**Radio-controlled tracked winch carrier for roadside forestry**

**Who and why**
- A forest owners' cooperative runs its own machine workshop, which will build and repair these carriers for its crews.
- Logs below forest roads are out of reach for tractors, and nobody should ride or stand beside a loaded rope on a bank.
- The machine winches logs up to the road, then drags them away. The operator walks at a distance with a radio.

**Winching**
- Rated rope pull 16 kN, with 35 m of usable rope
- At least 0.35 m/s at rated pull
- Holds itself in place on soft ground while pulling
- Rope freed by radio; one person draws it out with no more than 150 N

**Travel**
- Carries a log end of 300 kg while driving
- At least 4 km/h
- Slopes up to 25 degrees unladen
- Average ground pressure up to 12 kPa with the log end carried
- At least 160 mm of ground clearance

**Size and mass**
- Within 3.2 m x 1.6 m x 1.6 m, working gear in any position, to suit our trailers
- Up to 1,100 kg ready to work

**Conditions and care**
- Mud, rain, brush and air up to 35 °C
- A track must come off and go on in the forest with hand tools, with the wheels in place
- Air cleaner and plugs reachable without removing the bodywork

**Safety and interfaces**
- Emergency stops to EN ISO 13850 on the machine and the radio; no single electrical fault may keep it running
- Crews' 7 and 8 mm choker chains, with links up to 30 mm wide, must hang on the machine

**Volume and cost**
- 12 machines a year
- Build cost about €30,000 each, labour included
- No more than €3,000 in total for dedicated tooling

# The design

**What the numbers ask for**

I plan on 900 kg for the machine, so it weighs 8.8 kN, and 1,200 kg with a log end. The rope pulls nearly twice the machine's weight. At a soil friction of 0.6 the tracks hold about 5 kN, so something must dig in and take the other 11 kN. A rope that leaves the machine straight down or sideways loads its last pulley with 1.41 x 16 = 22.6 kN. The worst wheel load is half the laden machine on one wheel, 5.9 kN.

**Order from blade to engine**

A narrow blade at the rear is both anchor and log carrier, and the rope leaves through a swivelling fairlead on top of it. The winch could stand close behind the blade, but with 500 mm between them the rope would reach the drum's edge at 8 degrees and pile up. I put the drum 1,245 mm from the fairlead's throat, which gives 3.3 degrees. The engine goes in front and balances the blade.

Two 460 mm tracks, a 400 mm hull and two 30 mm gaps make 1,380 mm of width.

**Tracks without a mould**

One 200 mm belt a side would press with 1,200 x 9.81 / (2 x 0.2 x 1.26) = 23 kPa. Two such belts, bridged by steel cleats 460 mm long, bring it to 10.2 kPa. Moulded rubber tracks with sprockets would grip more surely, but a mould breaks the tooling budget. So the belts are punched conveyor belt, the cleats are sawn S355 channel, and bought tyres carry and drive them. A cleat that rests only on its ends would reach yield at 5.7 kN with 5 mm flanges, just under the worst wheel load, so the flanges are 6 mm thick and it bears 6.7 kN. Bent guide hoops run 2 to 4 mm from the tyre walls.

The front tyre drives by friction. Its motor gives 950 N m, or 950 / 0.245 = 3.9 kN a side. With 9 kN of track tension the strands carry 6.4 and 2.6 kN, which needs a friction coefficient of ln(2.5) / π = 0.29. Lugs on the drive tyre help in mud.

A 25 degree slope needs 3.7 kN plus about 0.9 kN of rolling resistance, against 7.8 kN from both sides. At 53 rpm the belt runs at 4.9 km/h.

The rear axles sit on slides. A threaded rod moves each 60 mm ahead, which slackens the track so that its hinged splices open with the wheels in place, or 60 mm back to take up stretch.

**A winch with a small motor and a small brake**

On the first layer the rope's radius is 69 mm, so 16 kN needs 1,104 N m. Driving the drum directly with the travel motor would save the gears, but its rated 950 N m gives only 13.8 kN. Instead a 100 cm³ motor drives through 34/22 x 64/20 = 4.95:1 and gives 1,150 N m. Its 300 N m brake then holds 300 x 4.95 / 0.069 = 21.5 kN on the first layer and 16 kN on the fourth. The 8 mm rope breaks at 57 kN.

The last gear pair carries 1,150 / 0.096 = 12 kN over a 35 mm face at module 3, about 360 MPa at the tooth root, so the gears are 42CrMo4 with hardened teeth. The aluminium case is milled from plate, because a dozen a year don't pay for a casting pattern. One dowel locates it and the other sits in a slot, so that it can grow on its steel cheek.

Three pins on a sliding sleeve connect drum and shaft. A spring holds them in and a small cylinder draws them by radio. At the rated pull their friction exceeds the cylinder's 580 N, so a fully loaded drum isn't released; a lightly loaded one can be. That could drop a log down the bank, so a tension switch on the rope must keep the clutch's valve shut until the rope is slack. Its place has still to be worked out, because the rope wanders across the drum and climbs four layers, and so has the pull at which it switches. Two sprung pads drag the free drum with 5 N m, or 72 N in the rope.

**Blade, arms and fairlead**

The blade is a welded box, 600 mm wide, of 5 mm S355. It swings on a 30 mm pin, and a 63/35 cylinder moves its edge from about 175 mm below the ground to about 590 mm above it. In the worst position the log hangs 0.78 m behind the pivot. With the blade's own weight that makes 2.8 kN m on a 0.2 m lever, or 14 kN. The cylinder pulls 38.8 kN at 180 bar.

Lowering the blade draws on a taut rope, so that side is relieved at 60 bar. The blade then stalls at 18.7 x 0.254 / 0.385 = 12 kN in the rope, plus about 1.3 kN from its own weight, below the 16 kN that the winch's brake holds on the fourth layer.

The fairlead's hardened sheave runs on two 30305 taper roller bearings. Each carries 11.3 kN against a static rating of about 43 kN. A hardened cross roller takes a rope that leaves upward. Four keyholes in the blade's top, with 35 mm eyes and 10 mm slots, hold the choker chains.

**Power and heat**

Full travel takes 2 x 950 N m x 5.55 rad/s = 10.5 kW at the wheels, so I buy a 16.5 kW V-twin petrol engine. It drives a tandem piston pump, one closed loop for each track, and an 11 cm³ gear pump for winch and blade. At full travel up to 6 kW of the engine's power turns to heat. The cooler sheds 8 kW at 40 K, so the oil stays below about 75 °C in 35 °C air.

Engine and pumps stand on rubber mounts, and their suction hoses lie in loops so that they can rock. The wheel motors' hoses go down through a trimmed hatch in the deck, and a belly plate opens under their ports.

**Sheet, tube and a few turned parts**

At this volume the hull, blade and brackets are laser-cut plate and sawn tube, welded and painted. S355 goes where rope and track loads run, and mild steel into the hood. The hinge pins, the sheave's pin and the winch shafts are 42CrMo4. The hood is 30 x 30 x 2 tube with punched mesh. Below the waist its left and front panels unscrew, and a roof hatch opens over air cleaner and plugs. The fuel tank stands outside, behind a steel wall.

**Building and servicing it**

The hull is welded and painted first, with the middle axles in it, then takes the rear axles on their slides, the hubs and the wheel motors. Blade and fairlead follow, then the winch, built up on its gear cheek. Next come power pack, hood, controls and guards. Wheels and tracks go on last.

**Check against the brief**

- Pull: 16.7 kN on the first rope layer at the motor's 175 bar. 16 kN needs 168 bar of the relief's 180, so the losses in valves and hoses have to be worked out before it counts as met. Missed further out: the fourth layer gives 1,150 / 0.093 = 12.4 kN. More torque would need a larger motor and pump. The gears would have to grow too, so I ask the cooperative: may the pull fall to 12.4 kN as the log nears the road?
- Rope: met, 38 m less three turns on the drum and the run to the sheave, about 35 m.
- Rope speed: met, 0.43 m/s on the first layer.
- Holding on soft ground: not shown; it depends on the soil. The blade must press 11 kN on 0.6 x 0.175 m, or 105 kPa, which soft ground may not bear. A larger blade or a tie to a tree has to be worked out, then tested.
- Freeing the rope by radio: missed, because a lightly loaded drum can be released too.
- Drawing the rope out: 72 N at the drum; the fairlead's share is to be tested.
- Log end: met for lifting, 14 kN needed of 38.8 kN; balance while driving is to be tested.
- Travel speed: met, 4.9 km/h.
- Slope: met for drive force. Missed for holding, because the machine can run away on a slack track. The engine's lubrication and wet belt grip are to be tested.
- Ground pressure: met, 10.2 kPa on average.
- Clearance: met, 185 mm under the side plates.
- Size: met, 2.84 m with the blade fully down, 1.38 m wide, 1.45 m high.
- Mass: estimated 900 kg, to be weighed.
- Heat, mud, rain and brush: to be tested.
- Track change: the slides give 120 mm of slack to open the splices; to be tried by hand, with the track springs too.
- Engine access: met, a 270 x 530 mm roof opening over air cleaner and plugs.
- Stops: three buttons and the radio act on two relay channels; to be tested to the standard. That no single electrical fault keeps it running isn't shown; a short to plus on each wire must be worked through.
- Choker chains: met, 30 mm links pass the 35 mm eyes and 8 mm chain fits the 10 mm slots.
- Build cost and tooling: not costed. Bought belts and tyres, cut stock and a milled gear case serve it, and need no moulds.

Two weak spots remain. Without a spooling guide, 3.3 degrees may still wind unevenly, since a smooth drum wants about 1.5, so one must be added. The tracks depend on the crew keeping them tight. On a slope a slack one lets the braked front tyre slip and the machine run away, so a spring on each threaded rod must take up the stretch, with the slides in long, greased guides that can't jam, instead of clamped. It must press with 2 x 6.4 = 12.8 kN, or full drive ahead pulls the rear wheel in. Still to be worked out are a spring of that force that fits on the rod, the guides, and whether the wheel motors' bearings can take it.

The model that follows has no tension switch, track springs or spooling guide yet. I won't release it until all three are in, the open sums are done and the cooperative has answered on the pull.

design.py (build123d, millimetres) builds the pieces and their assembly, and ends with product, the parts list, where each made piece names the folder of its shop programs. Its other words: bodies: what moves as one, the first standing still; joins: how the copies of a body hold; joints: a tree, each at 0 in the pose drawn; stops: copies that meet at the end of a range; loops: pins that close a linkage; couples: gears, screws, belts and cables; rolls: how it runs on the floor; cables: drawn only; order: each copy with the way it comes from, and how far; show: about six seconds of the product at work; along: threaded on before the wire is fixed; digs: goes into the ground; yearly: how many are made in a year; spec: the ratings, loads, sizes and flows of such a product; drives: what moves each axis; tools: tool points with their payload; tolerances: datums, sizes and fits that matter, by piece. Part 1 of 6:

FILE: design.py
"""Radio-controlled tracked forestry winch carrier. x is ahead, y is left, the rear axle stands over the origin."""
import math

from build123d import *


UP, DOWN, AHEAD, BACK, LEFT, RIGHT = (0, 0, 1), (0, 0, -1), (1, 0, 0), (-1, 0, 0), (0, 1, 0), (0, -1, 0)
SIDES = (-1, 1)  # right, left
LOW = (Align.CENTER, Align.CENTER, Align.MIN)


def sin(angle):
    return math.sin(math.radians(angle))


def cos(angle):
    return math.cos(math.radians(angle))


def tan(angle):
    return math.tan(math.radians(angle))


def circle_of(d, count, first=0):
    return [(d / 2 * cos(first + 360 * k / count), d / 2 * sin(first + 360 * k / count)) for k in range(count)]


def grid(xs, ys):
    return [(x, y) for x in xs for y in ys]


def both(size):
    return -size, size


def symmetric(half):
    """An outline from its right half, listed upward."""
    return [*half, *[(-p[0], *p[1:]) for p in reversed(half)]]


def at(x, y, z, up=UP, along=None):
    """A place: the piece's z points to up, its x along."""
    return Location(Plane((x, y, z), x_dir=along or (LEFT if abs(Vector(up).X) > 0.9 else AHEAD), z_dir=up))


def upright(y, thickness, x=0, z=0):
    """The place of a plate that is drawn as seen from the right, with its middle at y."""
    return at(x, y + thickness / 2, z, RIGHT)


def stepped(z, *steps, inside=False, edge=1):
    """(radius, z) along steps of (diameter, length); every corner that stands out has a lead-in chamfer."""
    way, points = -1 if inside else 1, []
    for k, (d, length) in enumerate(steps):
        rise = [way * (d - steps[j][0]) / 2 if 0 <= j < len(steps) else 2 * edge for j in (k - 1, k + 1)]
        a, b = (min(edge, max(r, 0) / 2) for r in rise)
        points += [(d / 2 - way * a, z), (d / 2, z + a)] if a else [(d / 2, z)]
        z += length
        points += [(d / 2, z - b), (d / 2 - way * b, z)] if b else [(d / 2, z)]
    return points


def box_tube(w, h, wall):
    return {"type": "box", "w": w, "h": h, "wall": wall, "r": 2 * wall}


def round_tube(d, wall):
    return {"type": "tube", "d": d, "wall": wall}


class Member:
    """A length of stock from a to b, its width across; start and end are the normals of cuts that aren't square."""

    def __init__(self, section, a, b, across, start=None, end=None):
        way = (Vector(b) - Vector(a)).normalized()
        plane = Plane(a, x_dir=Vector(across) - way * way.dot(Vector(across)), z_dir=way)
        self.section, self.length, self.place = section, (Vector(b) - Vector(a)).length, Location(plane)
        local = [Vector(*(Vector(n or way).dot(axis) for axis in (plane.x_dir, plane.y_dir, way))) for n in (start, end)]
        self.cuts = [n / n.Z for n in local]


def on_member(member, places):
    return [member.place.inverse() * place for place in places]


# Standard parts
HEXAGON = {6: (10, 4), 8: (13, 5.3), 10: (16, 6.4), 12: (18, 7.5), 16: (24, 10), 20: (30, 12.5)}  # across flats, height of a bolt's head
CLEAR = {3: 3.2, 4: 4.5, 6: 6.6, 8: 9, 10: 11, 12: 13.5, 16: 17.5}  # clearance holes
CLIP_GROOVE, CLIP_SLOT, CLIP_T, CLIP_LUGS = 76.5, 2.65, 2.5, (8.6, 7.4, 3, 7, 9)  # DIN 471 for 80; lug, back, plier hole, lug's width, gap
KEY = {25: (8, 7, 4), 45: (14, 9, 5.5), 55: (16, 10, 6)}  # DIN 6885: width, height, depth in the shaft
TIGHT, CUP_TIGHT, SLIDING = 0.012, 0.045, 0.02  # on the seat of a ball bearing's turning ring; of a taper bearing's cup; play round a standing ring
B6211, B6305, B6307 = (55, 100, 21), (25, 62, 17), (35, 80, 21)  # bore, outside, width
B30205, B30207, B30305, B32011 = (25, 52, 16.25, 15, 13), (35, 72, 18.25, 17, 15), (25, 62, 18.25, 17, 15), (55, 90, 23, 23, 17.5)  # bore, outside, width in all, of the cone, of the cup
CASTLE_H, CASTLE_CROWN, CASTLE_SLOT, SPLIT_PIN_D = 16, (28, 6), 4.5, 4  # DIN 935 M20 x 1.5 and its split pin
SAE_A_PILOT, SAE_A_BOLTS, SAE_A_T = 82.55, 106.4, 14  # SAE A two-bolt flange
WELD_PLAY = 0.3  # in a hole whose piece is welded in
RIVET_NUT_HOLE, RIVET_NUT_HEAD = 11, 1.5
CLINCH_HOLE = 8.7
COUNTERSINK = 22.4  # ISO 10642 M10
WASHER_T = 2.5  # ISO 7089 M12
PANEL_HOLE = 22.3  # for 22 mm controls
TRIM_T, TRIM_LIP = 2, 2.5  # rubber edge trim

# Wheels and tracks; a wheel's z points outward from the middle of its tyre
TYRE_D, TYRE_W = 480, 200
RIM_D, RIM_W, RIM_LIP = 254, 152, 280  # 6.00 x 10 rim
REAR_X, MIDDLE_X, FRONT_X = 0, 570, 1260
TRACK_Y, TRACK_W = 460, 460
BELT_W, BELT_T = 200, 10
BELT_Y = (TRACK_W - BELT_W) / 2
CLEATS = 27
CLEAT = {"type": "channel", "w": 50, "h": 25, "wall": 5, "flange": 6}  # resting on its ends, it bears a wheel load of 6.7 kN
CLEAT_BOLT_Y = (145, 190)
CLEAT_BAR = Member(CLEAT, (0, 0, 0), (0, 0, TRACK_W), AHEAD)
CLEAT_HOLES = [at(0, 0, TRACK_W / 2 + s * y, RIGHT) for s in SIDES for y in CLEAT_BOLT_Y]
GUIDE_HOLES = [at(y, 0, 0, RIGHT) for y in CLEAT_BOLT_Y]
AXLE_Z = CLEAT["h"] + BELT_T + TYRE_D / 2
GUIDE_W, GUIDE_T, GUIDE_R = 25, 8, 12
GUIDE_Y = TYRE_W / 2 + 4 + GUIDE_T / 2
GUIDE_FOOT, GUIDE_RISE, GUIDE_SLOPE, GUIDE_BEND = 102, 60, 112, 130
GUIDE_APEX, GUIDE_TAIL = (length + GUIDE_R * tan(GUIDE_BEND / 2) for length in (GUIDE_T / 2 + GUIDE_R + GUIDE_RISE, GUIDE_SLOPE))
GUIDE_LINE = [(GUIDE_Y + GUIDE_R + GUIDE_FOOT, GUIDE_T / 2), (GUIDE_Y, GUIDE_T / 2), (GUIDE_Y, GUIDE_APEX), (GUIDE_Y + GUIDE_TAIL * sin(GUIDE_BEND), GUIDE_APEX + GUIDE_TAIL * cos(GUIDE_BEND))]
LUGS, LUG_W, LUG_H = 20, 28, 14
HUB_FACE, HUB_FLANGE, HUB_FLANGE_T, HUB_PILOT, DISC_T = 35, 140, 12, 66.8, 4
WHEEL_BOLTS = circle_of(112, 5)  # 5 x 112, centre hole 67
WHEEL_SEAT, SEAT_BOSS, WHEEL_BOLT_L = (15, 21), (30, 3), 22  # 60 degree cone seats for M12 x 1.5 wheel bolts, on raised bosses
HUB_BACK, HUB_NOSE = -50, 62
INNER_CUP, OUTER_CUP = -40 + B30207[2], 36  # backs of the bearing cups
HUB_OUTSIDE = stepped(HUB_BACK, (90, HUB_FACE - HUB_FLANGE_T - HUB_BACK), (HUB_FLANGE, HUB_FLANGE_T), (HUB_PILOT, HUB_NOSE - HUB_FACE))
HUB_BORE = stepped(HUB_BACK, (B30207[1] - CUP_TIGHT, INNER_CUP - HUB_BACK), (64, 30), (45, OUTER_CUP - INNER_CUP - 30), (B30205[1] - CUP_TIGHT, HUB_NOSE - OUTER_CUP), inside=True)
HULL_Y = 200
AXLE_D = 53.8
AXLE_SHIM = (25, 35, 2)  # chosen for 0.05 of play with the nut drawn tight
AXLE_SHOULDER = OUTER_CUP + B30205[2] - B30205[3] - AXLE_SHIM[2]
AXLE_THREAD = (51, 82)  # M20 x 1.5
AXLE_OUTSIDE = stepped(HULL_Y + 10 - TRACK_Y, (AXLE_D, 195), (50, 15), (35, 20), (32, AXLE_SHOULDER + 20), (25, AXLE_THREAD[0] - AXLE_SHOULDER), (20, AXLE_THREAD[1] - AXLE_THREAD[0]))
AXLE_RELIEF = (17.6, AXLE_THREAD[0], 3)  # diameter, from, width
AXLE_WASHER = OUTER_CUP + B30205[2]
AXLE_PIN_Z, DRIVE_PIN_Z = 74.5, 72
TAPER_D, TAPER_FROM, TAPER_TO, TAPER_KEY, TAPER_KEY_TO = 40, -20, 45, 10, 23  # 1:10 motor shaft
DRIVE_HUB_OUTSIDE = stepped(TAPER_FROM, (75, HUB_FACE - HUB_FLANGE_T - TAPER_FROM), (HUB_FLANGE, HUB_FLANGE_T), (HUB_PILOT, TAPER_TO - HUB_FACE))
DRIVE_HUB_BORE = [(TAPER_D / 2 + 1, TAPER_FROM), (TAPER_D / 2 - 0.05, TAPER_FROM + 1), (TAPER_D / 2 - (TAPER_TO - TAPER_FROM) / 20, TAPER_TO)]
DRIVE_WASHER_T = 8
MOTOR_SEAT, MOTOR_FLANGE, MOTOR_FLANGE_T, MOTOR_PILOT, MOTOR_RING_T = -110, 200, 16, 125, 20
MOTOR_BOLTS = circle_of(172, 6, 30)
MOTOR_RING_BORE = [(MOTOR_PILOT / 2 + 0.05, 0), (MOTOR_PILOT / 2 + 0.05, MOTOR_RING_T - 1), (MOTOR_PILOT / 2 + 1.05, MOTOR_RING_T)]
MOTOR_PORT_Y, MOTOR_PORTS = 175, ((-28, -4, 22), (28, -4, 22), (-19, 36, 14), (19, 36, 14))  # A and B (G1/2), brake release and case drain (G1/4): across, up, diameter

# Hull
SIDE_T, FLOOR_T, DECK_T = 10, 5, 6
INNER_Y = HULL_Y - SIDE_T
FLOOR_Z, HULL_TOP, NOSE_X = 220, 440, 1440
DECK_Z = HULL_TOP + DECK_T
SIDE_OUTLINE = [(-175, 270), (-110, 210), (1130, 210), (1190, 185), (1330, 185), (NOSE_X + 8, 295), (NOSE_X + 8, HULL_TOP, 0), (-95, HULL_TOP, 0), (-175, 360)]
FLOOR_FROM = -120  # it ties the side plates together behind the tension slides' rearmost bolts
FLOOR_LINE = [(FLOOR_FROM, FLOOR_Z + FLOOR_T / 2), (1345, FLOOR_Z + FLOOR_T / 2), (NOSE_X - FLOOR_T / 2, 300), (NOSE_X - FLOOR_T / 2, HULL_TOP)]
DECK_FROM, HATCH_X, HATCH = -20, 1240, (100, 270, 20)  # hatch for the hoses: length, width, radius
BULKHEAD_X = (170, 470, 705, 850)  # under the ram's lugs, the pedestal's front and the hood's stool
BULKHEAD_TAB_Y, BULKHEAD_TAB = 95, 140  # the tabs reach under the ram's lugs and both walls of the pedestal
DECK_SLOT = (8, BULKHEAD_TAB + 4, 3)  # the deck is slot-welded to the bulkheads and dressed flush
MOTOR_HOLE, MOTOR_HOLE_UP = 100, 8
HAND_HOLE = ((80, 0), (130, 260, 25))  # in the deck, over the tension slides' bolts: middle; length, width, radius
BELLY_X, BELLY_HOLE, BELLY_PLATE, BELLY_BAR = 1140, (300, 280, 25), (340, 360, 25), (320, 40, 12)  # under the wheel motors' ports and the tank's cover
BELLY_BOLT_X, BELLY_BOLT_Y = range(-135, 136, 90), (BELLY_HOLE[1] + BELLY_BAR[1]) / 2
BELLY_BOLTS = grid(BELLY_BOLT_X, both(BELLY_BOLT_Y))
AXLE_PIPE = round_tube(70, 8)
AXLE_TUBE = Member(AXLE_PIPE, (MIDDLE_X, -300, AXLE_Z), (MIDDLE_X, 300, AXLE_Z), AHEAD)
MOTOR_TUBE = Member(round_tube(140, 5), (0, 0, HULL_Y - TRACK_Y), (0, 0, MOTOR_SEAT - MOTOR_RING_T), AHEAD)
SLIDE_T, SLIDE_REAR, SLIDE_FRONT, SLIDE_LOW, SLIDE_HIGH, SLIDE_NOTCH = 20, -75, 115, -50, 120, 64  # the notch clears the blade's pivot
SLIDE_TRAVEL, SLIDE_SPARE = 60, 60  # ahead, to open the track's splice; back, to take up 120 mm of belt
SLIDE_BOLTS = grid((-55, 95), (-20, 100))  # from the rear axle
AXLE_SLEEVE = Member(AXLE_PIPE, (0, 0, HULL_Y + SLIDE_T - TRACK_Y), (0, 0, 300 - TRACK_Y), AHEAD)
JACK_Y, JACK_Z, JACK_L, JACK_PITCH, JACK_LUG_X, JACK_LUG_T, JACK_LUG_H = 240, AXLE_Z + 46, 280, 2, 280, 15, 50
SLIDE_LUG_X = SLIDE_FRONT - JACK_LUG_T - 5
JACK_NUT_H = 14.8
JACK_TURN = 360 * (JACK_LUG_X - JACK_NUT_H - SLIDE_LUG_X - JACK_LUG_T) / JACK_PITCH
BRACKET_Y, BRACKET_T, BED_Z, BED_T = 155, 20, 615, 8
BRACKET_UNDER = BED_Z - 42
BRACKET_OUTLINE = [(1378, DECK_Z, 0), (1446, DECK_Z, 0), (1468, BRACKET_UNDER, 8), (1762, BRACKET_UNDER, 35), (1762, 735, 15), (1720, 735, 15), (1720, BED_Z, 10), (1405, BED_Z, 0)]
STRUT_ANGLE, STRUT_Z = 40, 370
NOSE_STRUT = {s: Member({"type": "channel", "w": 100, "h": 40, "wall": 5}, (NOSE_X, s * (BRACKET_Y - 7), STRUT_Z), (NOSE_X + (BRACKET_UNDER - STRUT_Z) / tan(STRUT_ANGLE), s * (BRACKET_Y - 7), BRACKET_UNDER), (0, 0, s), AHEAD, UP) for s in SIDES}
NOSE_BAR = Member(box_tube(30, 30, 3), (1715, BRACKET_T / 2 - BRACKET_Y, 594), (1715, BRACKET_Y - BRACKET_T / 2, 594), AHEAD)
TOW_OUTLINE, TOW_EYE, TOW_T = [(1700, 580), (1745, 535), (1855, 475), (1872, 515), (1775, 565), (1755, 608), (1700, 608)], (1842, 504), 10
BED_POST = Member(box_tube(60, 40, 3), (1335, 0, DECK_Z), (1335, 0, BED_Z), AHEAD)
BED_POST_Y = 170
BED_OUTLINE = [(1280, -190), (1580, -190), (1660, 200), (1660, 330), (1280, 330)]

# Blade, arms and cylinder
PIVOT_X, PIVOT_Z, PIN_D = -125, 310, 30
PIVOT_BOSS_D, PIVOT_BOSS_L = 48, 18
PIVOT_BOSS_OUTSIDE = stepped(INNER_Y, (PIVOT_BOSS_D, SIDE_T), (58, PIVOT_BOSS_L))
PIVOT_BOSS_BORE = stepped(INNER_Y, (PIN_D + 0.2, SIDE_T + PIVOT_BOSS_L), inside=True)
PIVOT_BUSH = (PIN_D, 34, 26, 42, 2)  # bore, outside, length, flange, its thickness
BEAM_Y, ARM_BOSS_Y = 140, INNER_Y - 2.5  # the bushes begin 23 beyond the seams
ARM_TUBE, ARM_Y = box_tube(60, 60, 6), 100
ARM_BOSS_OUTSIDE = stepped(BEAM_Y - 15, (ARM_TUBE["w"] - 2 * ARM_TUBE["wall"] - WELD_PLAY, 15), (60, ARM_BOSS_Y - BEAM_Y))
ARM_BOSS_BORE = stepped(BEAM_Y - 15, (PIN_D + 2, ARM_BOSS_Y - BEAM_Y + 15 - PIVOT_BUSH[2]), PIVOT_BUSH[1:3], inside=True)
BLADE_REAR, BLADE_FRONT, BLADE_W, BLADE_T = -715, -570, 600, 5
BLADE_TOP, BLADE_KNEE, BLADE_TIP = 450, 105, 0
SKIN_Y = BLADE_W / 2 - BLADE_T
EDGE_X = BLADE_REAR + BLADE_T
EDGE_T, EDGE_H, EDGE_LAND, WEDGE, TOE_T = 12, 90, 3, 36, 3
CHAIN_X, CHAIN_EYE_Y, CHAIN_EYE, CHAIN_SLOT, CHAIN_SLOT_L = -645, (155, 235), 35, 10, 48  # keyholes for 7 and 8 mm choker chains, whose links are up to 30 wide
DRAIN_D, DRAIN_UP, DRAIN_Y = 12, 22, 200
ARM_FOOT, ARM_KNEE, PIVOT = Vector(BLADE_FRONT, 0, 285), Vector(-215, 0, 450), Vector(PIVOT_X, 0, PIVOT_Z)
ARM_WAY, LEG_WAY = (ARM_KNEE - ARM_FOOT).normalized(), (PIVOT - ARM_KNEE).normalized()
ARM = Member(ARM_TUBE, ARM_FOOT, ARM_KNEE, UP, AHEAD, ARM_WAY + LEG_WAY)
ARM_LEG = Member(ARM_TUBE, ARM_KNEE, PIVOT - LEG_WAY * ARM_TUBE["w"] / 2, UP, ARM_WAY + LEG_WAY)
PIVOT_BEAM = Member(ARM_TUBE, PIVOT - Vector(0, BEAM_Y, 0), PIVOT + Vector(0, BEAM_Y, 0), LEG_WAY)
CROSS_AT, CROSS_Y = ARM_KNEE - ARM_WAY * 60, ARM_Y - ARM_TUBE["h"] / 2
CROSS_TUBE = Member(round_tube(60, 8), CROSS_AT - Vector(0, CROSS_Y, 0), CROSS_AT + Vector(0, CROSS_Y, 0), AHEAD)
RAM_BASE, RAM_EYE = Vector(505, 0, 535), Vector(-298, 0, 572)
RAM_WAY = (RAM_EYE - RAM_BASE).normalized()
RAM_BORE, RAM_ROD, RAM_STROKE, RAM_TUBE, RAM_CLOSED, RAM_EYE_D, RAM_EYE_W, RAM_NECK = 63, 35, 350, 75, 530, 60, 35, 34
RAM_BASE_T, RAM_GLAND, RAM_PISTON = 22, 40, 38
RAM_OUT = (RAM_EYE - RAM_BASE).length - RAM_CLOSED
RAM_PORTS, RAM_PORT_D, RAM_PORT_Z = (66, 428), 16.7, 47.5  # G3/8
ELBOW_Z, ELBOW_L, ELBOW_TURNS = 18, 30, (-90, 160)
LUG_T, ROD_LUG_Y, BASE_LUG_Y, ROD_LUG_R = 15, 18.5, 40, (46, 36)
ROD_LUG_WAY = (RAM_EYE - CROSS_AT).normalized()
ROD_LUG_L = (RAM_EYE - CROSS_AT).length
RAM_SPACER = Member(round_tube(40, 4), (0, 0, RAM_EYE_W / 2 + 0.5), (0, 0, BASE_LUG_Y - 0.5), AHEAD)
BASE_GRIP, ROD_GRIP = 2 * (BASE_LUG_Y + LUG_T), 2 * (ROD_LUG_Y + LUG_T)
PIN_HEAD_T, PIN_SHORT, PIN_TAP, PIN_FIT, END_WASHER = 6, 1, 22, {30: 0.06, 25: 0.01}, (13.5, 44, 4)
PIVOT_FACE, PIVOT_PIN_OUT = HULL_Y + PIVOT_BOSS_L, 15
PIVOT_PIN_OUTSIDE = stepped(-PIVOT_FACE - PIVOT_PIN_OUT, (PIN_D - PIN_FIT[PIN_D], 2 * (PIVOT_FACE + PIVOT_PIN_OUT)))
RETAINER, RETAINER_PLAY, RETAINER_SCREWS, RETAINER_TAP = (20, 40, 6), 0.3, grid((-20,), both(10)), 12  # a plate behind each end of the pivot pin keys it, and clamps nothing
PIVOT_SLOTS, PIVOT_SLOT_FLOOR = [(s * (PIVOT_FACE + RETAINER[2] / 2), RETAINER[2] + play) for s, play in zip(SIDES, (0.5, 4))], 11  # place, width: one locates the pin, one leaves the welded hull its tolerance

# Fairlead; its spindle's z points ahead from the middle of the post
POST_X, POST_TOP, ROPE_Z, ROPE_D = -610, 775, 695, 8
POST_FOOT = BLADE_TOP - 200  # it goes down between two ribs
POST = Member(box_tube(50, 150, 5), (POST_X, 0, POST_FOOT), (POST_X, 0, POST_TOP), AHEAD)
RIB_T, RIB_TAB, RIB_SLOT = 8, 140, (14, 150, 3)  # the ribs come through the blade's back and are slot-welded there
RIB_Y = ((POST.section["h"] + RIB_T) / 2, ARM_Y + (ARM_TUBE["h"] - RIB_T) / 2)  # behind the arms' walls
POST_CAP = (85, 160, 8)
COLLAR_D, COLLAR_T, COLLAR_FROM, SWIVEL_BOSS_D, SWIVEL_FRONT = 145, 12, -85, 125, 30
SWIVEL_REAR, SWIVEL_CUPS = COLLAR_FROM + COLLAR_T + 1, (-38, -20)  # backs of two taper roller bearings in O
SWIVEL_SEAT, SWIVEL_SEAL, NOSE_SEAL = B32011[1] - CUP_TIGHT, (70, 90, 10), (40, 52, 7)
SWIVEL_BOSS_OUTSIDE = stepped(SWIVEL_REAR, (COLLAR_D, -POST.section["w"] / 2 - SWIVEL_REAR), (SWIVEL_BOSS_D, POST.section["w"] / 2 + SWIVEL_FRONT))
SWIVEL_BOSS_BORE = stepped(SWIVEL_REAR, (SWIVEL_SEAT, SWIVEL_CUPS[0] - SWIVEL_REAR), (82, SWIVEL_CUPS[1] - SWIVEL_CUPS[0]), (SWIVEL_SEAT, SWIVEL_FRONT - SWIVEL_CUPS[1]), inside=True)
SWIVEL_NUT_Z, SWIVEL_NUT, SPINDLE_THREAD, SPINDLE_NOSE = SWIVEL_CUPS[1] + B32011[2], (75, 14), 15, 9  # M55 x 2
SPINDLE_RELIEF = (52, SWIVEL_NUT_Z - 3, 3)  # diameter, from, width
SPINDLE_OUTSIDE = stepped(COLLAR_FROM, (COLLAR_D, COLLAR_T), (SWIVEL_SEAL[0], SWIVEL_CUPS[0] - B32011[2] - COLLAR_FROM - COLLAR_T),
                          (B32011[0], SWIVEL_NUT_Z - SWIVEL_CUPS[0] + B32011[2] + SPINDLE_THREAD), (NOSE_SEAL[0], SPINDLE_NOSE))
SPINDLE_MOUTH = (40, 20)  # opened out, so that the rope can't reach its edge
SPINDLE_BORE = stepped(COLLAR_FROM, SPINDLE_MOUTH, (25, SPINDLE_OUTSIDE[-1][1] - COLLAR_FROM - SPINDLE_MOUTH[1]), inside=True, edge=2)
KEEPER_T, KEEPER_SPIGOT, KEEPER_TAP, KEEPER_BOLTS = 40, 10, 20, circle_of(108, 4, 45)
KEEPER_FROM, KEEPER_TO = SWIVEL_FRONT - KEEPER_SPIGOT, SWIVEL_FRONT + KEEPER_T
KEEPER_OUTSIDE = stepped(KEEPER_FROM, (B32011[1] - 0.1, KEEPER_SPIGOT), (SWIVEL_BOSS_D, KEEPER_T))
THROAT_D, TRUMPET_R = 16, 50  # the rope runs in over a hardened trumpet, up to 53 degrees off the axis
TRUMPET_MOUTH = THROAT_D / 2 + TRUMPET_R - math.sqrt(TRUMPET_R**2 - KEEPER_T**2)
KEEPER_BORE = [*stepped(KEEPER_FROM, (NOSE_SEAL[1], NOSE_SEAL[2] + 1), (THROAT_D, KEEPER_SPIGOT), inside=True)[:-2], (THROAT_D / 2, SWIVEL_FRONT)]
HEAD_L, HEAD_R, HEAD_T, HEAD_CHEEK = 170, 42, 5, 75
ROLLER_D, ROLLER_L, ROLLER_BUSH, ROLLER_PLAY = 28, 48, (16, 18, 20), 0.5  # it takes a rope that leaves upward, as it does when the blade is dug in
ROLLER_AT = (-65, (ROLLER_D + ROPE_D) / 2 + ROLLER_PLAY)  # from the head's middle, along the rope and up
ROLLER_OUTSIDE, ROLLER_BORE = (stepped(-ROLLER_L / 2, (d, ROLLER_L), inside=inside, edge=0.5) for d, inside in ((ROLLER_D, False), (ROLLER_BUSH[1], True)))
ROLLER_GRIP, ROLLER_BOSS_D, ROLLER_BOSS_FROM = 100, 24, ROLLER_L / 2 + ROLLER_PLAY  # on a shoulder screw ISO 7379 16 x 100
ROLLER_BOSS_OUTSIDE, ROLLER_BOSS_BORE = (stepped(ROLLER_BOSS_FROM, (d, ROLLER_GRIP / 2 - ROLLER_BOSS_FROM), inside=inside, edge=0.5) for d, inside in ((ROLLER_BOSS_D, False), (ROLLER_BUSH[0] + 0.2, True)))
SHEAVE_D, SHEAVE_ROOT, SHEAVE_W = 132, 102, 80
SHEAVE_X, SHEAVE_Z = POST_X + COLLAR_FROM - HEAD_L / 2, ROPE_Z - (SHEAVE_ROOT + ROPE_D) / 2
SHEAVE_GROOVE = [(SHEAVE_D / 2, -35), (SHEAVE_ROOT / 2, 0), (SHEAVE_D / 2, 35)]
SHEAVE_GROOVE_R = 5
SHEAVE_OUTSIDE = [(SHEAVE_D / 2 - 1, -SHEAVE_W / 2), (SHEAVE_D / 2, 1 - SHEAVE_W / 2), SHEAVE_GROOVE[0], (*SHEAVE_GROOVE[1], SHEAVE_GROOVE_R), SHEAVE_GROOVE[2], (SHEAVE_D / 2, SHEAVE_W / 2 - 1), (SHEAVE_D / 2 - 1, SHEAVE_W / 2)]
SHEAVE_SEAL, CAGE_ROOM = (40, B30305[1], 7), 3  # a lip seal, flush in each face, keeps the bearings' grease in and the dirt out
SHEAVE_CONE = SHEAVE_W / 2 - SHEAVE_SEAL[2] - CAGE_ROOM  # backs of the cones of two taper roller bearings in O
SHEAVE_CUP = SHEAVE_CONE - B30305[2]
SHEAVE_SEAT = (B30305[1] - CUP_TIGHT, SHEAVE_W / 2 - SHEAVE_CUP)
SHEAVE_SHIM = (B30305[0], 35, 2)  # between the two spacers, chosen for 0 to 0.05 of play with the pin's bolt drawn tight
SHEAVE_SPACER_L = SHEAVE_CONE - B30305[3] - SHEAVE_SHIM[2] / 2
SHEAVE_SHOULDER, SHEAVE_WEB = (54, CAGE_ROOM), (SHEAVE_SHIM[1] + 1, 2 * (SHEAVE_CUP - CAGE_ROOM))  # the web keeps spacers and shim in line until the pin is in
SHEAVE_BORE = stepped(-SHEAVE_W / 2, SHEAVE_SEAT, SHEAVE_SHOULDER, SHEAVE_WEB, SHEAVE_SHOULDER, SHEAVE_SEAT, inside=True)
SHEAVE_GRIP, SHEAVE_PIN_HOLE = 2 * (HEAD_R + HEAD_T), B30305[0] + 0.2
SHEAVE_LOCK = (13, 19.5, 2)  # a wedge lock washer keeps the bolt, and so the bearings' setting
SHEAVE_COLLAR_R, SHEAVE_COLLAR_L = SHEAVE_SEAL[0] / 2, HEAD_R - SHEAVE_CONE
SEAL_LEAD, CHEEK_LEAD, LEAD_ANGLE = 3.5, 2, 25  # a collar's lead-ins: one end goes through the seal, the other face slides in between the cheeks
SHEAVE_COLLAR_OUTSIDE = [(SHEAVE_COLLAR_R - SEAL_LEAD * tan(LEAD_ANGLE), 0), (SHEAVE_COLLAR_R, SEAL_LEAD), (SHEAVE_COLLAR_R, SHEAVE_COLLAR_L - CHEEK_LEAD * tan(LEAD_ANGLE)), (SHEAVE_COLLAR_R - CHEEK_LEAD, SHEAVE_COLLAR_L)]
SHEAVE_COLLAR_BORE = stepped(0, (SHEAVE_PIN_HOLE, SHEAVE_COLLAR_L), inside=True, edge=0.5)
SHEAVE_SPACER_OUTSIDE, SHEAVE_SPACER_BORE = (stepped(-SHEAVE_SPACER_L / 2, (d, SHEAVE_SPACER_L), inside=inside, edge=0.5) for d, inside in ((SHEAVE_SHIM[1], False), (25.5, True)))
ROPE_FALL, ROPE_DROP = Vector(SHEAVE_X - (SHEAVE_ROOT + ROPE_D) / 2, 0, SHEAVE_Z), 100

# Winch; along its shafts z is the machine's y, and its plates are drawn from the drum's axis
DRUM_X, DRUM_Z = 665, 705
DRUM_CORE, DRUM_FLANGE, DRUM_W, DRUM_FLANGE_T, DRUM_STEP, ROPE_LAYERS, ROPE_LENGTH = 130, 260, 150, 10, 124, 4, 35000
DRUM_Y = DRUM_W / 2 + DRUM_FLANGE_T
ROPE_R = DRUM_CORE / 2 + (ROPE_LAYERS - 0.5) * ROPE_D
DRUM_BUSH, DRUM_BOSS, DRUM_RECESS = (60, 65, 30, 75, 2.5), (80, 5), (77, 6)  # the drum turns on its bushes only in free spool
DRUM_ENDS = (-DRUM_Y - DRUM_BOSS[1], DRUM_Y - DRUM_RECESS[1])  # where the bushes' flanges lie
DRUM_OUTSIDE = stepped(DRUM_ENDS[0], DRUM_BOSS, (DRUM_STEP, DRUM_FLANGE_T), (DRUM_CORE, DRUM_W), (DRUM_STEP, DRUM_FLANGE_T))
DRUM_BORE = stepped(DRUM_ENDS[0], DRUM_BUSH[1:3], (62, DRUM_ENDS[1] - DRUM_ENDS[0] - 2 * DRUM_BUSH[2]), DRUM_BUSH[1:3], DRUM_RECESS, inside=True, edge=0.7)
ROPE_ANCHOR, ROPE_TAIL = (0, 76), 64  # the rope's end comes through the flange and is clamped on its outside; three turns stay on the core
ROPE_CLAMP_AT, ROPE_CLAMP, ROPE_CLAMP_HOLES = (44, ROPE_ANCHOR[1]), (20, 36, 10), grid((0,), both(9))
ROPE_CLAMP_SCREWS = [(ROPE_CLAMP_AT[0] + x, ROPE_CLAMP_AT[1] + y) for x, y in ROPE_CLAMP_HOLES]
MODULE, BACKLASH, PRESSURE_ANGLE, ROOT_R = 3, 0.15, 20, 0.9
WHEEL_TEETH, LAY_TEETH, GEAR_TEETH, PINION_TEETH = 64, 20, 34, 22
TRAIN_ANGLE = 73
LAY_R = MODULE * (WHEEL_TEETH + LAY_TEETH) / 2
PINION_R = LAY_R + MODULE * (GEAR_TEETH + PINION_TEETH) / 2
LAY_AT, PINION_AT = ((r * cos(TRAIN_ANGLE), r * sin(TRAIN_ANGLE)) for r in (LAY_R, PINION_R))
LAY_PHASE = TRAIN_ANGLE + 180 + 180 / LAY_TEETH
PINION_PHASE = TRAIN_ANGLE + 180 + (180 + (TRAIN_ANGLE - LAY_PHASE) * GEAR_TEETH) / PINION_TEETH
CHEEK_Y, CHEEK_T, FAR_CHEEK_T, PEDESTAL_W, PEDESTAL_SKIM = -90, 20, 12, 250, 1.5  # the pedestal's sides are milled flat
FAR_CHEEK_Y = CHEEK_Y + PEDESTAL_W - 2 * PEDESTAL_SKIM
CASE_Y, CASE_T, CASE_DEPTH, CASE_R, CASE_EDGE_R = CHEEK_Y - CHEEK_T, 95, 70, 15, 10
CASE_FLOOR = CASE_Y - CASE_DEPTH
CASE_OUTLINE = [(110, -120), (110, 100), (135, 150), (135, 270), (20, 270), (-110, 40), (-110, -120)]
CASE_ROOM = (103, 42)  # radii about wheel and pinion
CASE_SCREWS, CASE_DOWELS, CASE_JACKS = [(-96, -107), (96, -107), (117, 252), (38, 254)], [(-66, -107), (88, 257)], [(-37, 150), (118, 135)]  # M8 screws in the last two press the case off
CASE_TAP, DOWEL_D, DOWEL_L, BEARING_RELIEF, END_FLOAT = 24, 8, 24, 8, 0.3
DOWEL_DEPTH, DOWEL_SLOT = DOWEL_L / 2 + 2, (10, DOWEL_D + 0.05)  # the lower dowel locates the case; the upper one clocks it in a slot, so the aluminium can grow on the steel
ON_DOWEL_SLOT = at(*CASE_DOWELS[1], 0, UP, Vector(CASE_DOWELS[1]) - Vector(CASE_DOWELS[0]))  # the slot lies in line with both dowels
CASE_SEATS, CAP_BORE = [((0, 0), B6307[1] + SLIDING, B6307[2]), (LAY_AT, B6305[1] + SLIDING, B6305[2] + END_FLOAT)], 64
CAP_OUTSIDE = stepped(CASE_Y - CASE_T - 5, (72, 5), (CAP_BORE + 0.09, 3))
CHEEK_BOLTS, CHEEK_FOOT = grid((-85, -30, 25), (-221, -177)), -245
NUT_PLATE, NUT_PLATE_T = [(-107, -239), (47, -239), (47, -159), (-107, -159)], 20  # inside the pedestal
CHEEK_OUTLINE = [(45, CHEEK_FOOT), (45, -140), *CASE_OUTLINE[:-1], (-110, CHEEK_FOOT)]
FAR_CHEEK_OUTLINE = [(45, CHEEK_FOOT), (45, -140), (125, -55), (125, 70), (-70, 70), (-110, -140), (-110, CHEEK_FOOT)]
FLANGE_UNIT_BOLTS, FLANGE_UNIT_T = grid(both(46), both(46)), 16  # UCF207
GRUB_SCREWS = [at(*p, 40, (*p, 0), UP) for p in circle_of(35 + 2 * 8, 3)[:2]]
WINCH_MOTOR_BOLTS = [(PINION_AT[0] + x, PINION_AT[1] + y) for x, y in circle_of(SAE_A_BOLTS, 2, TRAIN_ANGLE - 90)]
WINCH_PORTS, WINCH_PORT_UP, WINCH_PORT_L = (45, 85), 70, 25  # G1/2
CHEEK_SEAT = B6305[2]  # how deep both bearings sit in the gear cheek
CHEEK_SEATS = [((0, 0), B6211[1], CHEEK_T), (LAY_AT, B6305[1] + SLIDING, CHEEK_SEAT + 1)]  # middle, diameter (100 H7), depth of the relief behind
DRAG_PADS, DRAG_PAD, DRAG_RECESS, DRAG_POCKET = circle_of(226, 2, 45), (20, 14), (14.5, 8), (20.2, 17)  # they rub on the drum's flange with 5 N m, so that it doesn't overrun
DRAG_WIRE, DRAG_SPRING_D, DRAG_COILS, DRAG_FREE = 1.6, 14, 4, 24  # 70 N each
DRAG_FITTED = DRAG_POCKET[1] - CHEEK_Y - DRUM_Y - DRAG_PAD[1] + DRAG_RECESS[1]
DRAG_PAD_OUTSIDE = stepped(0, DRAG_PAD, edge=0.5)
GEAR_BORE, GEAR_SHRINK = 45, 0.07  # the lay gear is shrunk on at 200 C and holds 1100 N m by friction; its key only secures it
WHEEL_FACE, LAY_FACE, GEAR_FACE, PINION_FACE = (-176, -141), (-177, -139), (-139, -114), (-139, -113)  # where the teeth lie
WHEEL_BORE, DOG_SEAT, SHAFT_COLLAR = 45, 55, (72, 5)
DRUM_SHAFT_OUTSIDE = stepped(CASE_FLOOR - B6307[2], (B6307[0] + TIGHT, B6307[2] + 0.5), (WHEEL_BORE, 65), (B6211[0] + TIGHT, B6211[2] + 0.5),
                             (DRUM_BUSH[0] - 0.06, DRUM_ENDS[1] + DRUM_BUSH[4] - CASE_Y - CHEEK_SEAT), SHAFT_COLLAR, (DOG_SEAT - 0.02, 79.5), (35, 49))
LAY_SHAFT_OUTSIDE = stepped(CASE_FLOOR - B6305[2], (B6305[0] + TIGHT, B6305[2]), (32, 3), (MODULE * (LAY_TEETH + 2), 38), (GEAR_BORE + GEAR_SHRINK, 27), (32, 2), (B6305[0] + TIGHT, B6305[2]), edge=0.5)
WHEEL_OUTSIDE = stepped(CASE_FLOOR, (54, 4), (MODULE * (WHEEL_TEETH + 2), 35), (68, 26), edge=0.5)
GEAR_OUTSIDE = stepped(GEAR_FACE[0], (MODULE * (GEAR_TEETH + 2), 25), (56, 2), edge=0.5)
PINION_OUTSIDE = stepped(PINION_FACE[0], (MODULE * (PINION_TEETH + 2), 26), edge=0.5)
WHEEL_KEY, GEAR_KEY, DOG_KEY, TWO_KEYS = (-147.5, 56), (-125.5, 25), (119.5, 63), (0, 180)  # middle, length
DOG_FROM, DOG_D, DOG_T, DOG_L, DOG_HUB, DOG_TRAVEL = DRUM_ENDS[1] + DRUM_BUSH[4] + SHAFT_COLLAR[1], 125, 26, 50, 80, 18
DOG_OUTSIDE, DOG_BORE = stepped(DOG_FROM, (DOG_D, DOG_T), (DOG_HUB, DOG_L - DOG_T)), stepped(DOG_FROM, (DOG_SEAT + 0.06, DOG_L), inside=True)
DOG_CIRCLE, DOG_ANGLES, DOG_PIN_D, DOG_PIN_L, DOG_PIN_OUT = 100, (30, 150, 270), 12, 40, 16
DOG_PINS, DOG_PIN_HOLE = circle_of(DOG_CIRCLE, len(DOG_ANGLES), DOG_ANGLES[0]), DOG_PIN_D - 0.03
DOG_SLOT_W, DOG_SLOT_ARC, DOG_SLOT_DEPTH = 12.5, 45, 16  # the pins drop into these as the shaft turns
FORK_T, FORK_PLAY, FORK_R, FORK_ARM = 10, 0.3, (52, 16), 100
FORK_Y = DOG_FROM + DOG_T + FORK_PLAY
DOG_GROOVE = (CLIP_GROOVE, FORK_Y + FORK_T + FORK_PLAY, CLIP_SLOT)
CLUTCH_BORE, CLUTCH_ROD, CLUTCH_BODY, CLUTCH_FLANGE_T, CLUTCH_PISTON = 32, 20, (42, 95), 12, (25, 15)  # its spring holds the dogs in, the charge pressure draws them
CLUTCH_STUD, CLUTCH_PORT, CLUTCH_SCREWS = (-58, 24), (30, 0, 22), grid((0,), both(32))
CLUTCH_CHEEK_SCREWS = [(FORK_ARM + x, y) for x, y in CLUTCH_SCREWS]
SHIELD_X, SHIELD_T, SHIELD_RIM_W, SHIELD_RIM_T, SHIELD_R = 547, 6, 30, 6, 25
SHIELD_FRONT = SHIELD_X + SHIELD_T
SHIELD_EDGE = [(130, 800), (270, 945), (150, 1150), (40, 1262)]
SHIELD_RIM_LINE = symmetric([(y - 4, z) for y, z in SHIELD_EDGE[:-1]] + [(SHIELD_EDGE[-1][0] - 2, SHIELD_EDGE[-1][1] - 3)])
SHIELD_WINDOW = (184, 635, 860)  # width, from, to
PEDESTAL = Member(box_tube(PEDESTAL_W, 120, 10), (SHIELD_FRONT, (FAR_CHEEK_Y + CHEEK_Y) / 2, DECK_Z + 60), (715, (FAR_CHEEK_Y + CHEEK_Y) / 2, DECK_Z + 60), LEFT)
PEDESTAL_HOLES = on_member(PEDESTAL, [at(DRUM_X + x, y, DRUM_Z + z, way) for x, z in CHEEK_BOLTS for y, way in ((CHEEK_Y - PEDESTAL_SKIM, RIGHT), (FAR_CHEEK_Y + PEDESTAL_SKIM, LEFT))])
BASE_LUG_OUTLINE = [(390, DECK_Z, 0), (SHIELD_X, DECK_Z, 0), (SHIELD_X, 555, 0), (505, 592, 25)]
ROPE_BAR_X, ROPE_BAR_Y, ROPE_STAY_Z, ROPE_STAY_T = 517, 85, (615, 942), 8
ROPE_BAR = Member({"type": "round", "d": 25}, (ROPE_BAR_X, 0, ROPE_STAY_Z[0] - 5), (ROPE_BAR_X, 0, ROPE_STAY_Z[1] + ROPE_STAY_T + 5), AHEAD)

# Hood
HOOD_REAR, HOOD_MIDDLE, HOOD_FRONT, HOOD_Y = 940, 1285, 1690, 430
SILL_Z, SILL_FALL, WAIST_Z, LEAN, ROOF_Z, ROOF_FALL, ROOF_T = 760, 6, 1060, 35, 1280, 9, 3
BAR = 30
HOOD_TUBE = box_tube(BAR, BAR, 2)
HOOP_X = (HOOD_REAR + BAR / 2, HOOD_MIDDLE, HOOD_FRONT - BAR / 2)
SECOND_X = HOOP_X[0] + BAR  # the rear hoop's sides are doubled
POST_Y, RAIL_Z = HOOD_Y - BAR / 2, WAIST_Z - BAR / 2
MESH_T, MESH_HOLE, MESH_PITCH, MESH_LAP, MESH_MARGIN = 1.5, 10, 15, 6, 6
WINDOW_FROM, REAR_GAP_Y = 1120, 175
RAIL_RISE = math.degrees(math.atan(tan(ROOF_FALL) / cos(LEAN)))
ROOF = at(HOOD_REAR, 0, ROOF_Z, (sin(ROOF_FALL), 0, cos(ROOF_FALL)), (cos(ROOF_FALL), 0, -sin(ROOF_FALL)))
ROOF_TOP = ROOF * Pos(0, 0, ROOF_T)


def sill_z(x, up=0):
    return SILL_Z - (x - HOOD_REAR) * tan(SILL_FALL) + up / cos(SILL_FALL)


def roof_z(x, down=0):
    return ROOF_Z - (x - HOOD_REAR) * tan(ROOF_FALL) - down / cos(ROOF_FALL)


def eave(x, down=0):
    """How far the leaning side reaches up from the waist."""
    return (roof_z(x) - WAIST_Z) / cos(LEAN) - down / cos(RAIL_RISE)


def hood_y(z, inset=0):
    return HOOD_Y - (z - WAIST_Z) * tan(LEAN) - inset / cos(LEAN)


def leaning(s, x, up, inset=BAR / 2):
    return x, s * (HOOD_Y - up * sin(LEAN) - inset * cos(LEAN)), WAIST_Z + up * cos(LEAN) - inset * sin(LEAN)


def rafter(s, x):
    return Member(HOOD_TUBE, leaning(s, x, BAR / 2 * tan(LEAN)), leaning(s, x, eave(x, BAR)), AHEAD, UP, (tan(RAIL_RISE), -s * sin(LEAN), cos(LEAN)))


def roof_bow(x):
    z = roof_z(x, BAR / 2)
    return Member(HOOD_TUBE, (x, -hood_y(z, BAR), z), (x, hood_y(z, BAR), z), (cos(ROOF_FALL), 0, -sin(ROOF_FALL)), (0, -cos(LEAN), sin(LEAN)), (0, cos(LEAN), sin(LEAN)))


REAR_POST = Member(HOOD_TUBE, (HOOP_X[0], 0, SILL_Z - 5), (HOOP_X[0], 0, WAIST_Z - BAR), LEFT)
MIDDLE_POST = Member(HOOD_TUBE, (HOOD_MIDDLE, 0, sill_z(HOOD_MIDDLE, BAR)), (HOOD_MIDDLE, 0, WAIST_Z - BAR), AHEAD, (tan(SILL_FALL), 0, 1))
SECOND_POST = Member(HOOD_TUBE, (SECOND_X, 0, sill_z(SECOND_X, BAR)), (SECOND_X, 0, WAIST_Z - BAR), AHEAD, (tan(SILL_FALL), 0, 1))
FRONT_POST = Member(HOOD_TUBE, (HOOP_X[2], 0, 600), (HOOP_X[2], 0, WAIST_Z - BAR), AHEAD)
SILL = Member(HOOD_TUBE, *((x, 0, sill_z(x, BAR / 2)) for x in (HOOD_REAR + BAR, HOOD_FRONT - BAR)), UP, AHEAD, AHEAD)
WAIST_RAIL = Member(HOOD_TUBE, (HOOD_REAR, 0, RAIL_Z), (HOOD_FRONT, 0, RAIL_Z), UP)
CROSS_RAIL = Member(HOOD_TUBE, (0, BAR - HOOD_Y, 0), (0, HOOD_Y - BAR, 0), AHEAD)
EAVE_RAIL = {s: Member(HOOD_TUBE, *(leaning(s, x, eave(x, BAR / 2)) for x in (HOOD_REAR, HOOD_FRONT)), (0, s * cos(LEAN), sin(LEAN)), AHEAD, AHEAD) for s in SIDES}
RAFTER = {s: [rafter(s, x) for x in (*HOOP_X, SECOND_X)] for s in SIDES}
ROOF_BOW = [roof_bow(x) for x in (HOOP_X[0] + 3, HOOD_MIDDLE, HOOP_X[2] - 3)]
CHIN_Z = 705

ROOF_HATCH_X, ROOF_HATCH, ROOF_OPENING = 590, (296, 610, 15), (270, 530, 20)  # over the air cleaner, plugs and rocker covers: middle; length, width, radius
ROOF_HATCH_SCREWS = grid([ROOF_HATCH_X + x for x in (-125, 0, 125)], both(285))
STOOL_X, STOOL_H, FOOT_T, FOOT_BOLT_Y = 828, 80, 8, 115
STOOL = Member(box_tube(50, STOOL_H, 6), (STOOL_X, -HULL_Y, DECK_Z + STOOL_H / 2), (STOOL_X, HULL_Y, DECK_Z + STOOL_H / 2), AHEAD)
STOOL_HOLES = on_member(STOOL, [at(STOOL_X, y, DECK_Z + STOOL_H) for y in both(FOOT_BOLT_Y)])
STAY = {s: Member(HOOD_TUBE, (STOOL_X, s * 172, DECK_Z + STOOL_H + FOOT_T), (HOOP_X[0] - 5, s * (HOOD_Y - BAR), SILL_Z + 25), AHEAD, UP, LEFT) for s in SIDES}
STAY_MESH = [(50, 0), (310, 0), (190, 120)]  # along the stay, and inward
HOOD_PIN, HOOD_LUG_T = (1741, 700), 6
SKIRT_OUTLINE, SKIRT_T, SKIRT_LEAN = [(110, 0), (680, 0), (680, 10), (420, 100), (45, 120)], 2, 45
GUARD_Z, GUARD_H, GUARD_T, GUARD_R, GUARD_END_Y, GUARD_LIP_T = 972, 345, 2, 168, 212, 3
GUARD_X, GUARD_Y = SHIELD_FRONT + SHIELD_RIM_W + 1, HOOD_Y + RIVET_NUT_HEAD
GUARD_BOLT_Z, GUARD_STUD_Y = both(45), 228  # up from the guard's middle, and out from the machine's
SPACER = Member(round_tube(16, 3), (SHIELD_FRONT, 0, 0), (GUARD_X, 0, 0), LEFT)
REAR_POST_HOLES = [at(BAR / 2, 0, GUARD_Z + z - SILL_Z + 5, AHEAD) for z in GUARD_BOLT_Z]
TREAD_T, TREAD_CELL, TREAD_RIB, TREAD_H = 2, 36, (24, 3), 1.2  # the rolled ribs of tread plate are embossed
COVER_FROM, COVER_L, COVER_TOP, COVER_SIDE, COVER_SLOPE, COVER_R, COVER_LIFT = -12, 450, 240, 200, 50, 4, 8
COVER_SCREW_X, COVER_SCREW_UP, COVER_RAIL_T = (80, 255, 430), 18, 3
COVER_LIP_W, COVER_LIP_H = 200, 33
COVER_Y, COVER_H = COVER_TOP / 2 + COVER_SIDE * cos(COVER_SLOPE), COVER_LIFT + COVER_SIDE * sin(COVER_SLOPE)
HEAT_SHIELD = at(1477, -HOOD_Y - MESH_T, 885, RIGHT, (cos(8), 0, -sin(8)))
HEAT_L, HEAT_H, HEAT_DEEP, HEAT_FLANGE, HEAT_R = 360, 165, 66, 26, 2
HEAT_SCREWS, EXHAUST_AT, EXHAUST_HOLE = grid(both(140), both(HEAT_H / 2 - 17)), (55, 2), 85  # the pipe rocks with the engine, 15 clear all round
EXHAUST = (HEAT_SHIELD * Pos(*EXHAUST_AT)).position
SILENCER_Y, SILENCER_D = -255, 100
STUB_D, STUB_L, STUB_SCREW_Y = 49.5, 100, -335  # the tailpipe is pushed over the silencer's outlet and screwed to it
TAILPIPE = Member(round_tube(55, 2.5), (EXHAUST.X, SILENCER_Y - SILENCER_D / 2 - 7, EXHAUST.Z), (EXHAUST.X, -525, EXHAUST.Z), AHEAD)
STUB_SCREW = at(EXHAUST.X + TAILPIPE.section["d"] / 2, STUB_SCREW_Y, EXHAUST.Z, AHEAD)
TAILPIPE_HOLES = on_member(TAILPIPE, [STUB_SCREW])
TAIL_RING_D, TAIL_RING_T, TAIL_SCREWS = 122, 3, circle_of(104, 3, 90)
SHIELD_TAIL_SCREWS = [(EXHAUST_AT[0] + x, EXHAUST_AT[1] + y) for x, y in TAIL_SCREWS]
LAP = BAR - MESH_LAP  # from the outside of a bar to the edge of the mesh
MESH_X = (HOOD_REAR + BAR + LAP, HOOD_FRONT - LAP)
MIDDLE_LAP = BAR / 2 - MESH_LAP
PUMP_MESH, ENGINE_MESH = ([(a, sill_z(a, LAP)), (b, sill_z(b, LAP)), (b, WAIST_Z - LAP), (a, WAIST_Z - LAP)] for a, b in ((MESH_X[0], HOOD_MIDDLE - MIDDLE_LAP), (HOOD_MIDDLE + MIDDLE_LAP, MESH_X[1])))
SMALL_MESH, LONG_MESH = ([(a, 0), (b, 0), (b, eave(b, LAP)), (a, eave(a, LAP))] for a, b in ((MESH_X[0], WINDOW_FROM), (HOOD_MIDDLE + MIDDLE_LAP, MESH_X[1])))
REAR_MESH, BROW_MESH = (symmetric([(hood_y(z, LAP), z) for z in (WAIST_Z - MESH_LAP, roof_z(x, LAP))]) for x in (HOOD_REAR, HOOD_FRONT))
REAR_SIDE_MESH = [(REAR_GAP_Y, 810), (HOOD_Y - LAP, 810), (HOOD_Y - LAP, WAIST_Z - LAP), (REAR_GAP_Y, WAIST_Z - LAP)]
FRONT_MESH = [(0, CHIN_Z + MIDDLE_LAP), (HOOD_Y - LAP, CHIN_Z + MIDDLE_LAP), (HOOD_Y - LAP, WAIST_Z - LAP), (0, WAIST_Z - LAP)]
HEAT_HOLES = [((p := (HEAT_SHIELD * Pos(*screw)).position).X, p.Z) for screw in HEAT_SCREWS]
TAB_W, TAB_T, TAB_ROOT, TAB_TIP = 30, 8, 16, 12  # the left and the front panels are screwed to tabs, for service
TAB_TOP, TAB_CHIN = WAIST_Z - BAR - TAB_ROOT, CHIN_Z + BAR / 2 + TAB_ROOT
BATTERY_SCREWS, COOLER_SCREWS = ([(x, z) for x in xs for z in (sill_z(x, BAR + TAB_ROOT), TAB_TOP)] for xs in ((1030, 1240), (1330, 1630)))
FRONT_SCREWS = grid((40, 360), (TAB_CHIN, TAB_TOP))
STOP_AT, STOP_CUP, STOP_CUP_WALL = (370, 795), (50, 45), 3  # a stop button stands out at each front corner, ahead of the track
STOP_CUP_OUTSIDE = stepped(0, STOP_CUP)
STOP_CUP_BORE = stepped(0, (STOP_CUP[0] - 2 * STOP_CUP_WALL, STOP_CUP[1] - STOP_CUP_WALL), (PANEL_HOLE, STOP_CUP_WALL), inside=True, edge=0.5)
BATTERY_MESH_HOLES, COOLER_MESH_HOLES = ([(CLEAR[8], points)] for points in (BATTERY_SCREWS, COOLER_SCREWS))
FRONT_MESH_HOLES = [(CLEAR[8], FRONT_SCREWS), (40, [STOP_AT])]
SILENCER_MESH_HOLES = [(CLEAR[6], HEAT_HOLES), (EXHAUST_HOLE, [(EXHAUST.X, EXHAUST.Z)])]
SWITCH_T, SWITCH_OUTLINE = 5, [(WINDOW_FROM, 0), (HOOD_MIDDLE - MIDDLE_LAP, 0), *[(x, eave(x, LAP)) for x in (HOOD_MIDDLE - MIDDLE_LAP, WINDOW_FROM)]]  # it closes the left window
SIDE_STOP_AT, ISOLATOR_AT, FUSES_AT = (1225, 150), (1168, 70), grid((1240,), (50, 90))
ISOLATOR_D, ISOLATOR_FLANGE, ISOLATOR_FLANGE_T, ISOLATOR_DEEP, ISOLATOR_STUD, ISOLATOR_SCREWS = 54, 72, 5, 45, (15, 24), grid(both(28), both(28))  # studs M10: from the middle, length
ISOLATOR_TAPS = [(ISOLATOR_AT[0] + x, ISOLATOR_AT[1] + y) for x, y in ISOLATOR_SCREWS]

# Power pack; along the crankshaft z points ahead from the engine's flange
ENGINE_X, ENGINE_FOOT, MOUNT_H, FOOT_LUG_T = 1310, 133, 30, 10
CRANK_Z = BED_Z + BED_T + MOUNT_H + ENGINE_FOOT
ENGINE_MOUNTS = grid((ENGINE_X + 40, ENGINE_X + 190), both(125))
ENGINE_PILOT, ENGINE_SHAFT, ENGINE_SHAFT_L, PUMP_SHAFT, PUMP_SHAFT_L = 110, 28.575, 92, 19.05, 43  # the shafts' lengths from their flanges
COUPLING_D, COUPLING_HUB, SPIDER_T, HUB_SCREW_L = 67, 35, 20, 16  # jaw coupling size 28; each hub is flush with its shaft's end
ENGINE_KEY, PUMP_KEY = (6.35, 3), (4.76, 2)  # width, and how far it stands out
HUB_TAP = at(COUPLING_D / 2, 0, COUPLING_HUB / 2, AHEAD)  # for a set screw on the key
BELL_L, BELL_FLANGE_T, BELL_TAP = ENGINE_SHAFT_L + SPIDER_T + PUMP_SHAFT_L, 14, 22
BELL_BOLTS, PUMP_BOLTS = circle_of(165, 4, 45), circle_of(SAE_A_BOLTS, 2)
BELL_OUTSIDE = stepped(-BELL_L, (135, BELL_L - BELL_FLANGE_T), (190, BELL_FLANGE_T))
BELL_BORE = stepped(-BELL_L, (SAE_A_PILOT + 0.05, BELL_L - 6), (ENGINE_PILOT + 0.05, 6), inside=True)
BELL_EARTH, BED_EARTHS, HOOD_EARTH_Z = (-82.5, 0), [(1292, -120), (1335, -170)], 830  # M8; no paint under the lugs
EARTH_LUG, EARTH_BARREL = (16, 2.5), (10, 14, 32)  # palm's width and thickness; barrel's diameter, from, to
PUMP_L, PUMP_MOUNT_X, PUMP_MOUNT_Y = 240, 1010, 95
MOUNT_BOSS = Member({"type": "round", "d": 50}, (0, 0, 0), (0, 0, 30), AHEAD)
PUMP_PORTS, PUMP_PORT_Z, CHARGE_PORT = ((85, -22), (110, 24)), -55, (-200, 12, 75)
VALVE_BLOCK_Y, VALVE_BLOCK_PORTS, CLUTCH_VALVE = -82, (28, 56), (15, -120)  # brake release and motor drain; the clutch's port
PUMP_COILS, PUMP_COIL_Y = (-98, -178), 78
CHARGE_FILTER_Z, CHARGE_FILTER = -148, (68, 85)  # spin-on, on the pump's right side
GEAR_PUMP_X = ENGINE_X - BELL_L - PUMP_L - 45
TANK_FROM, TANK_TO, TANK_Y, TANK_TOP, TANK_T, LID_T, LID_LAP = 865, 1180, 190, 660, 3, 10, 3  # 24.7 litres, filled to 19, under 50 of air
TANK_X, LID_Z = (TANK_FROM + TANK_TO) / 2, TANK_TOP + LID_T
TRAY_FROM, TRAY_TO, TRAY_Y, TRAY_GAP_Y = 975, 1260, 320, 138
CASE_DRAIN_AT, TANK_THREAD, FITTING_H, FITTING_OUT = (990, 145), 22, 32, 30  # M22 x 1.5
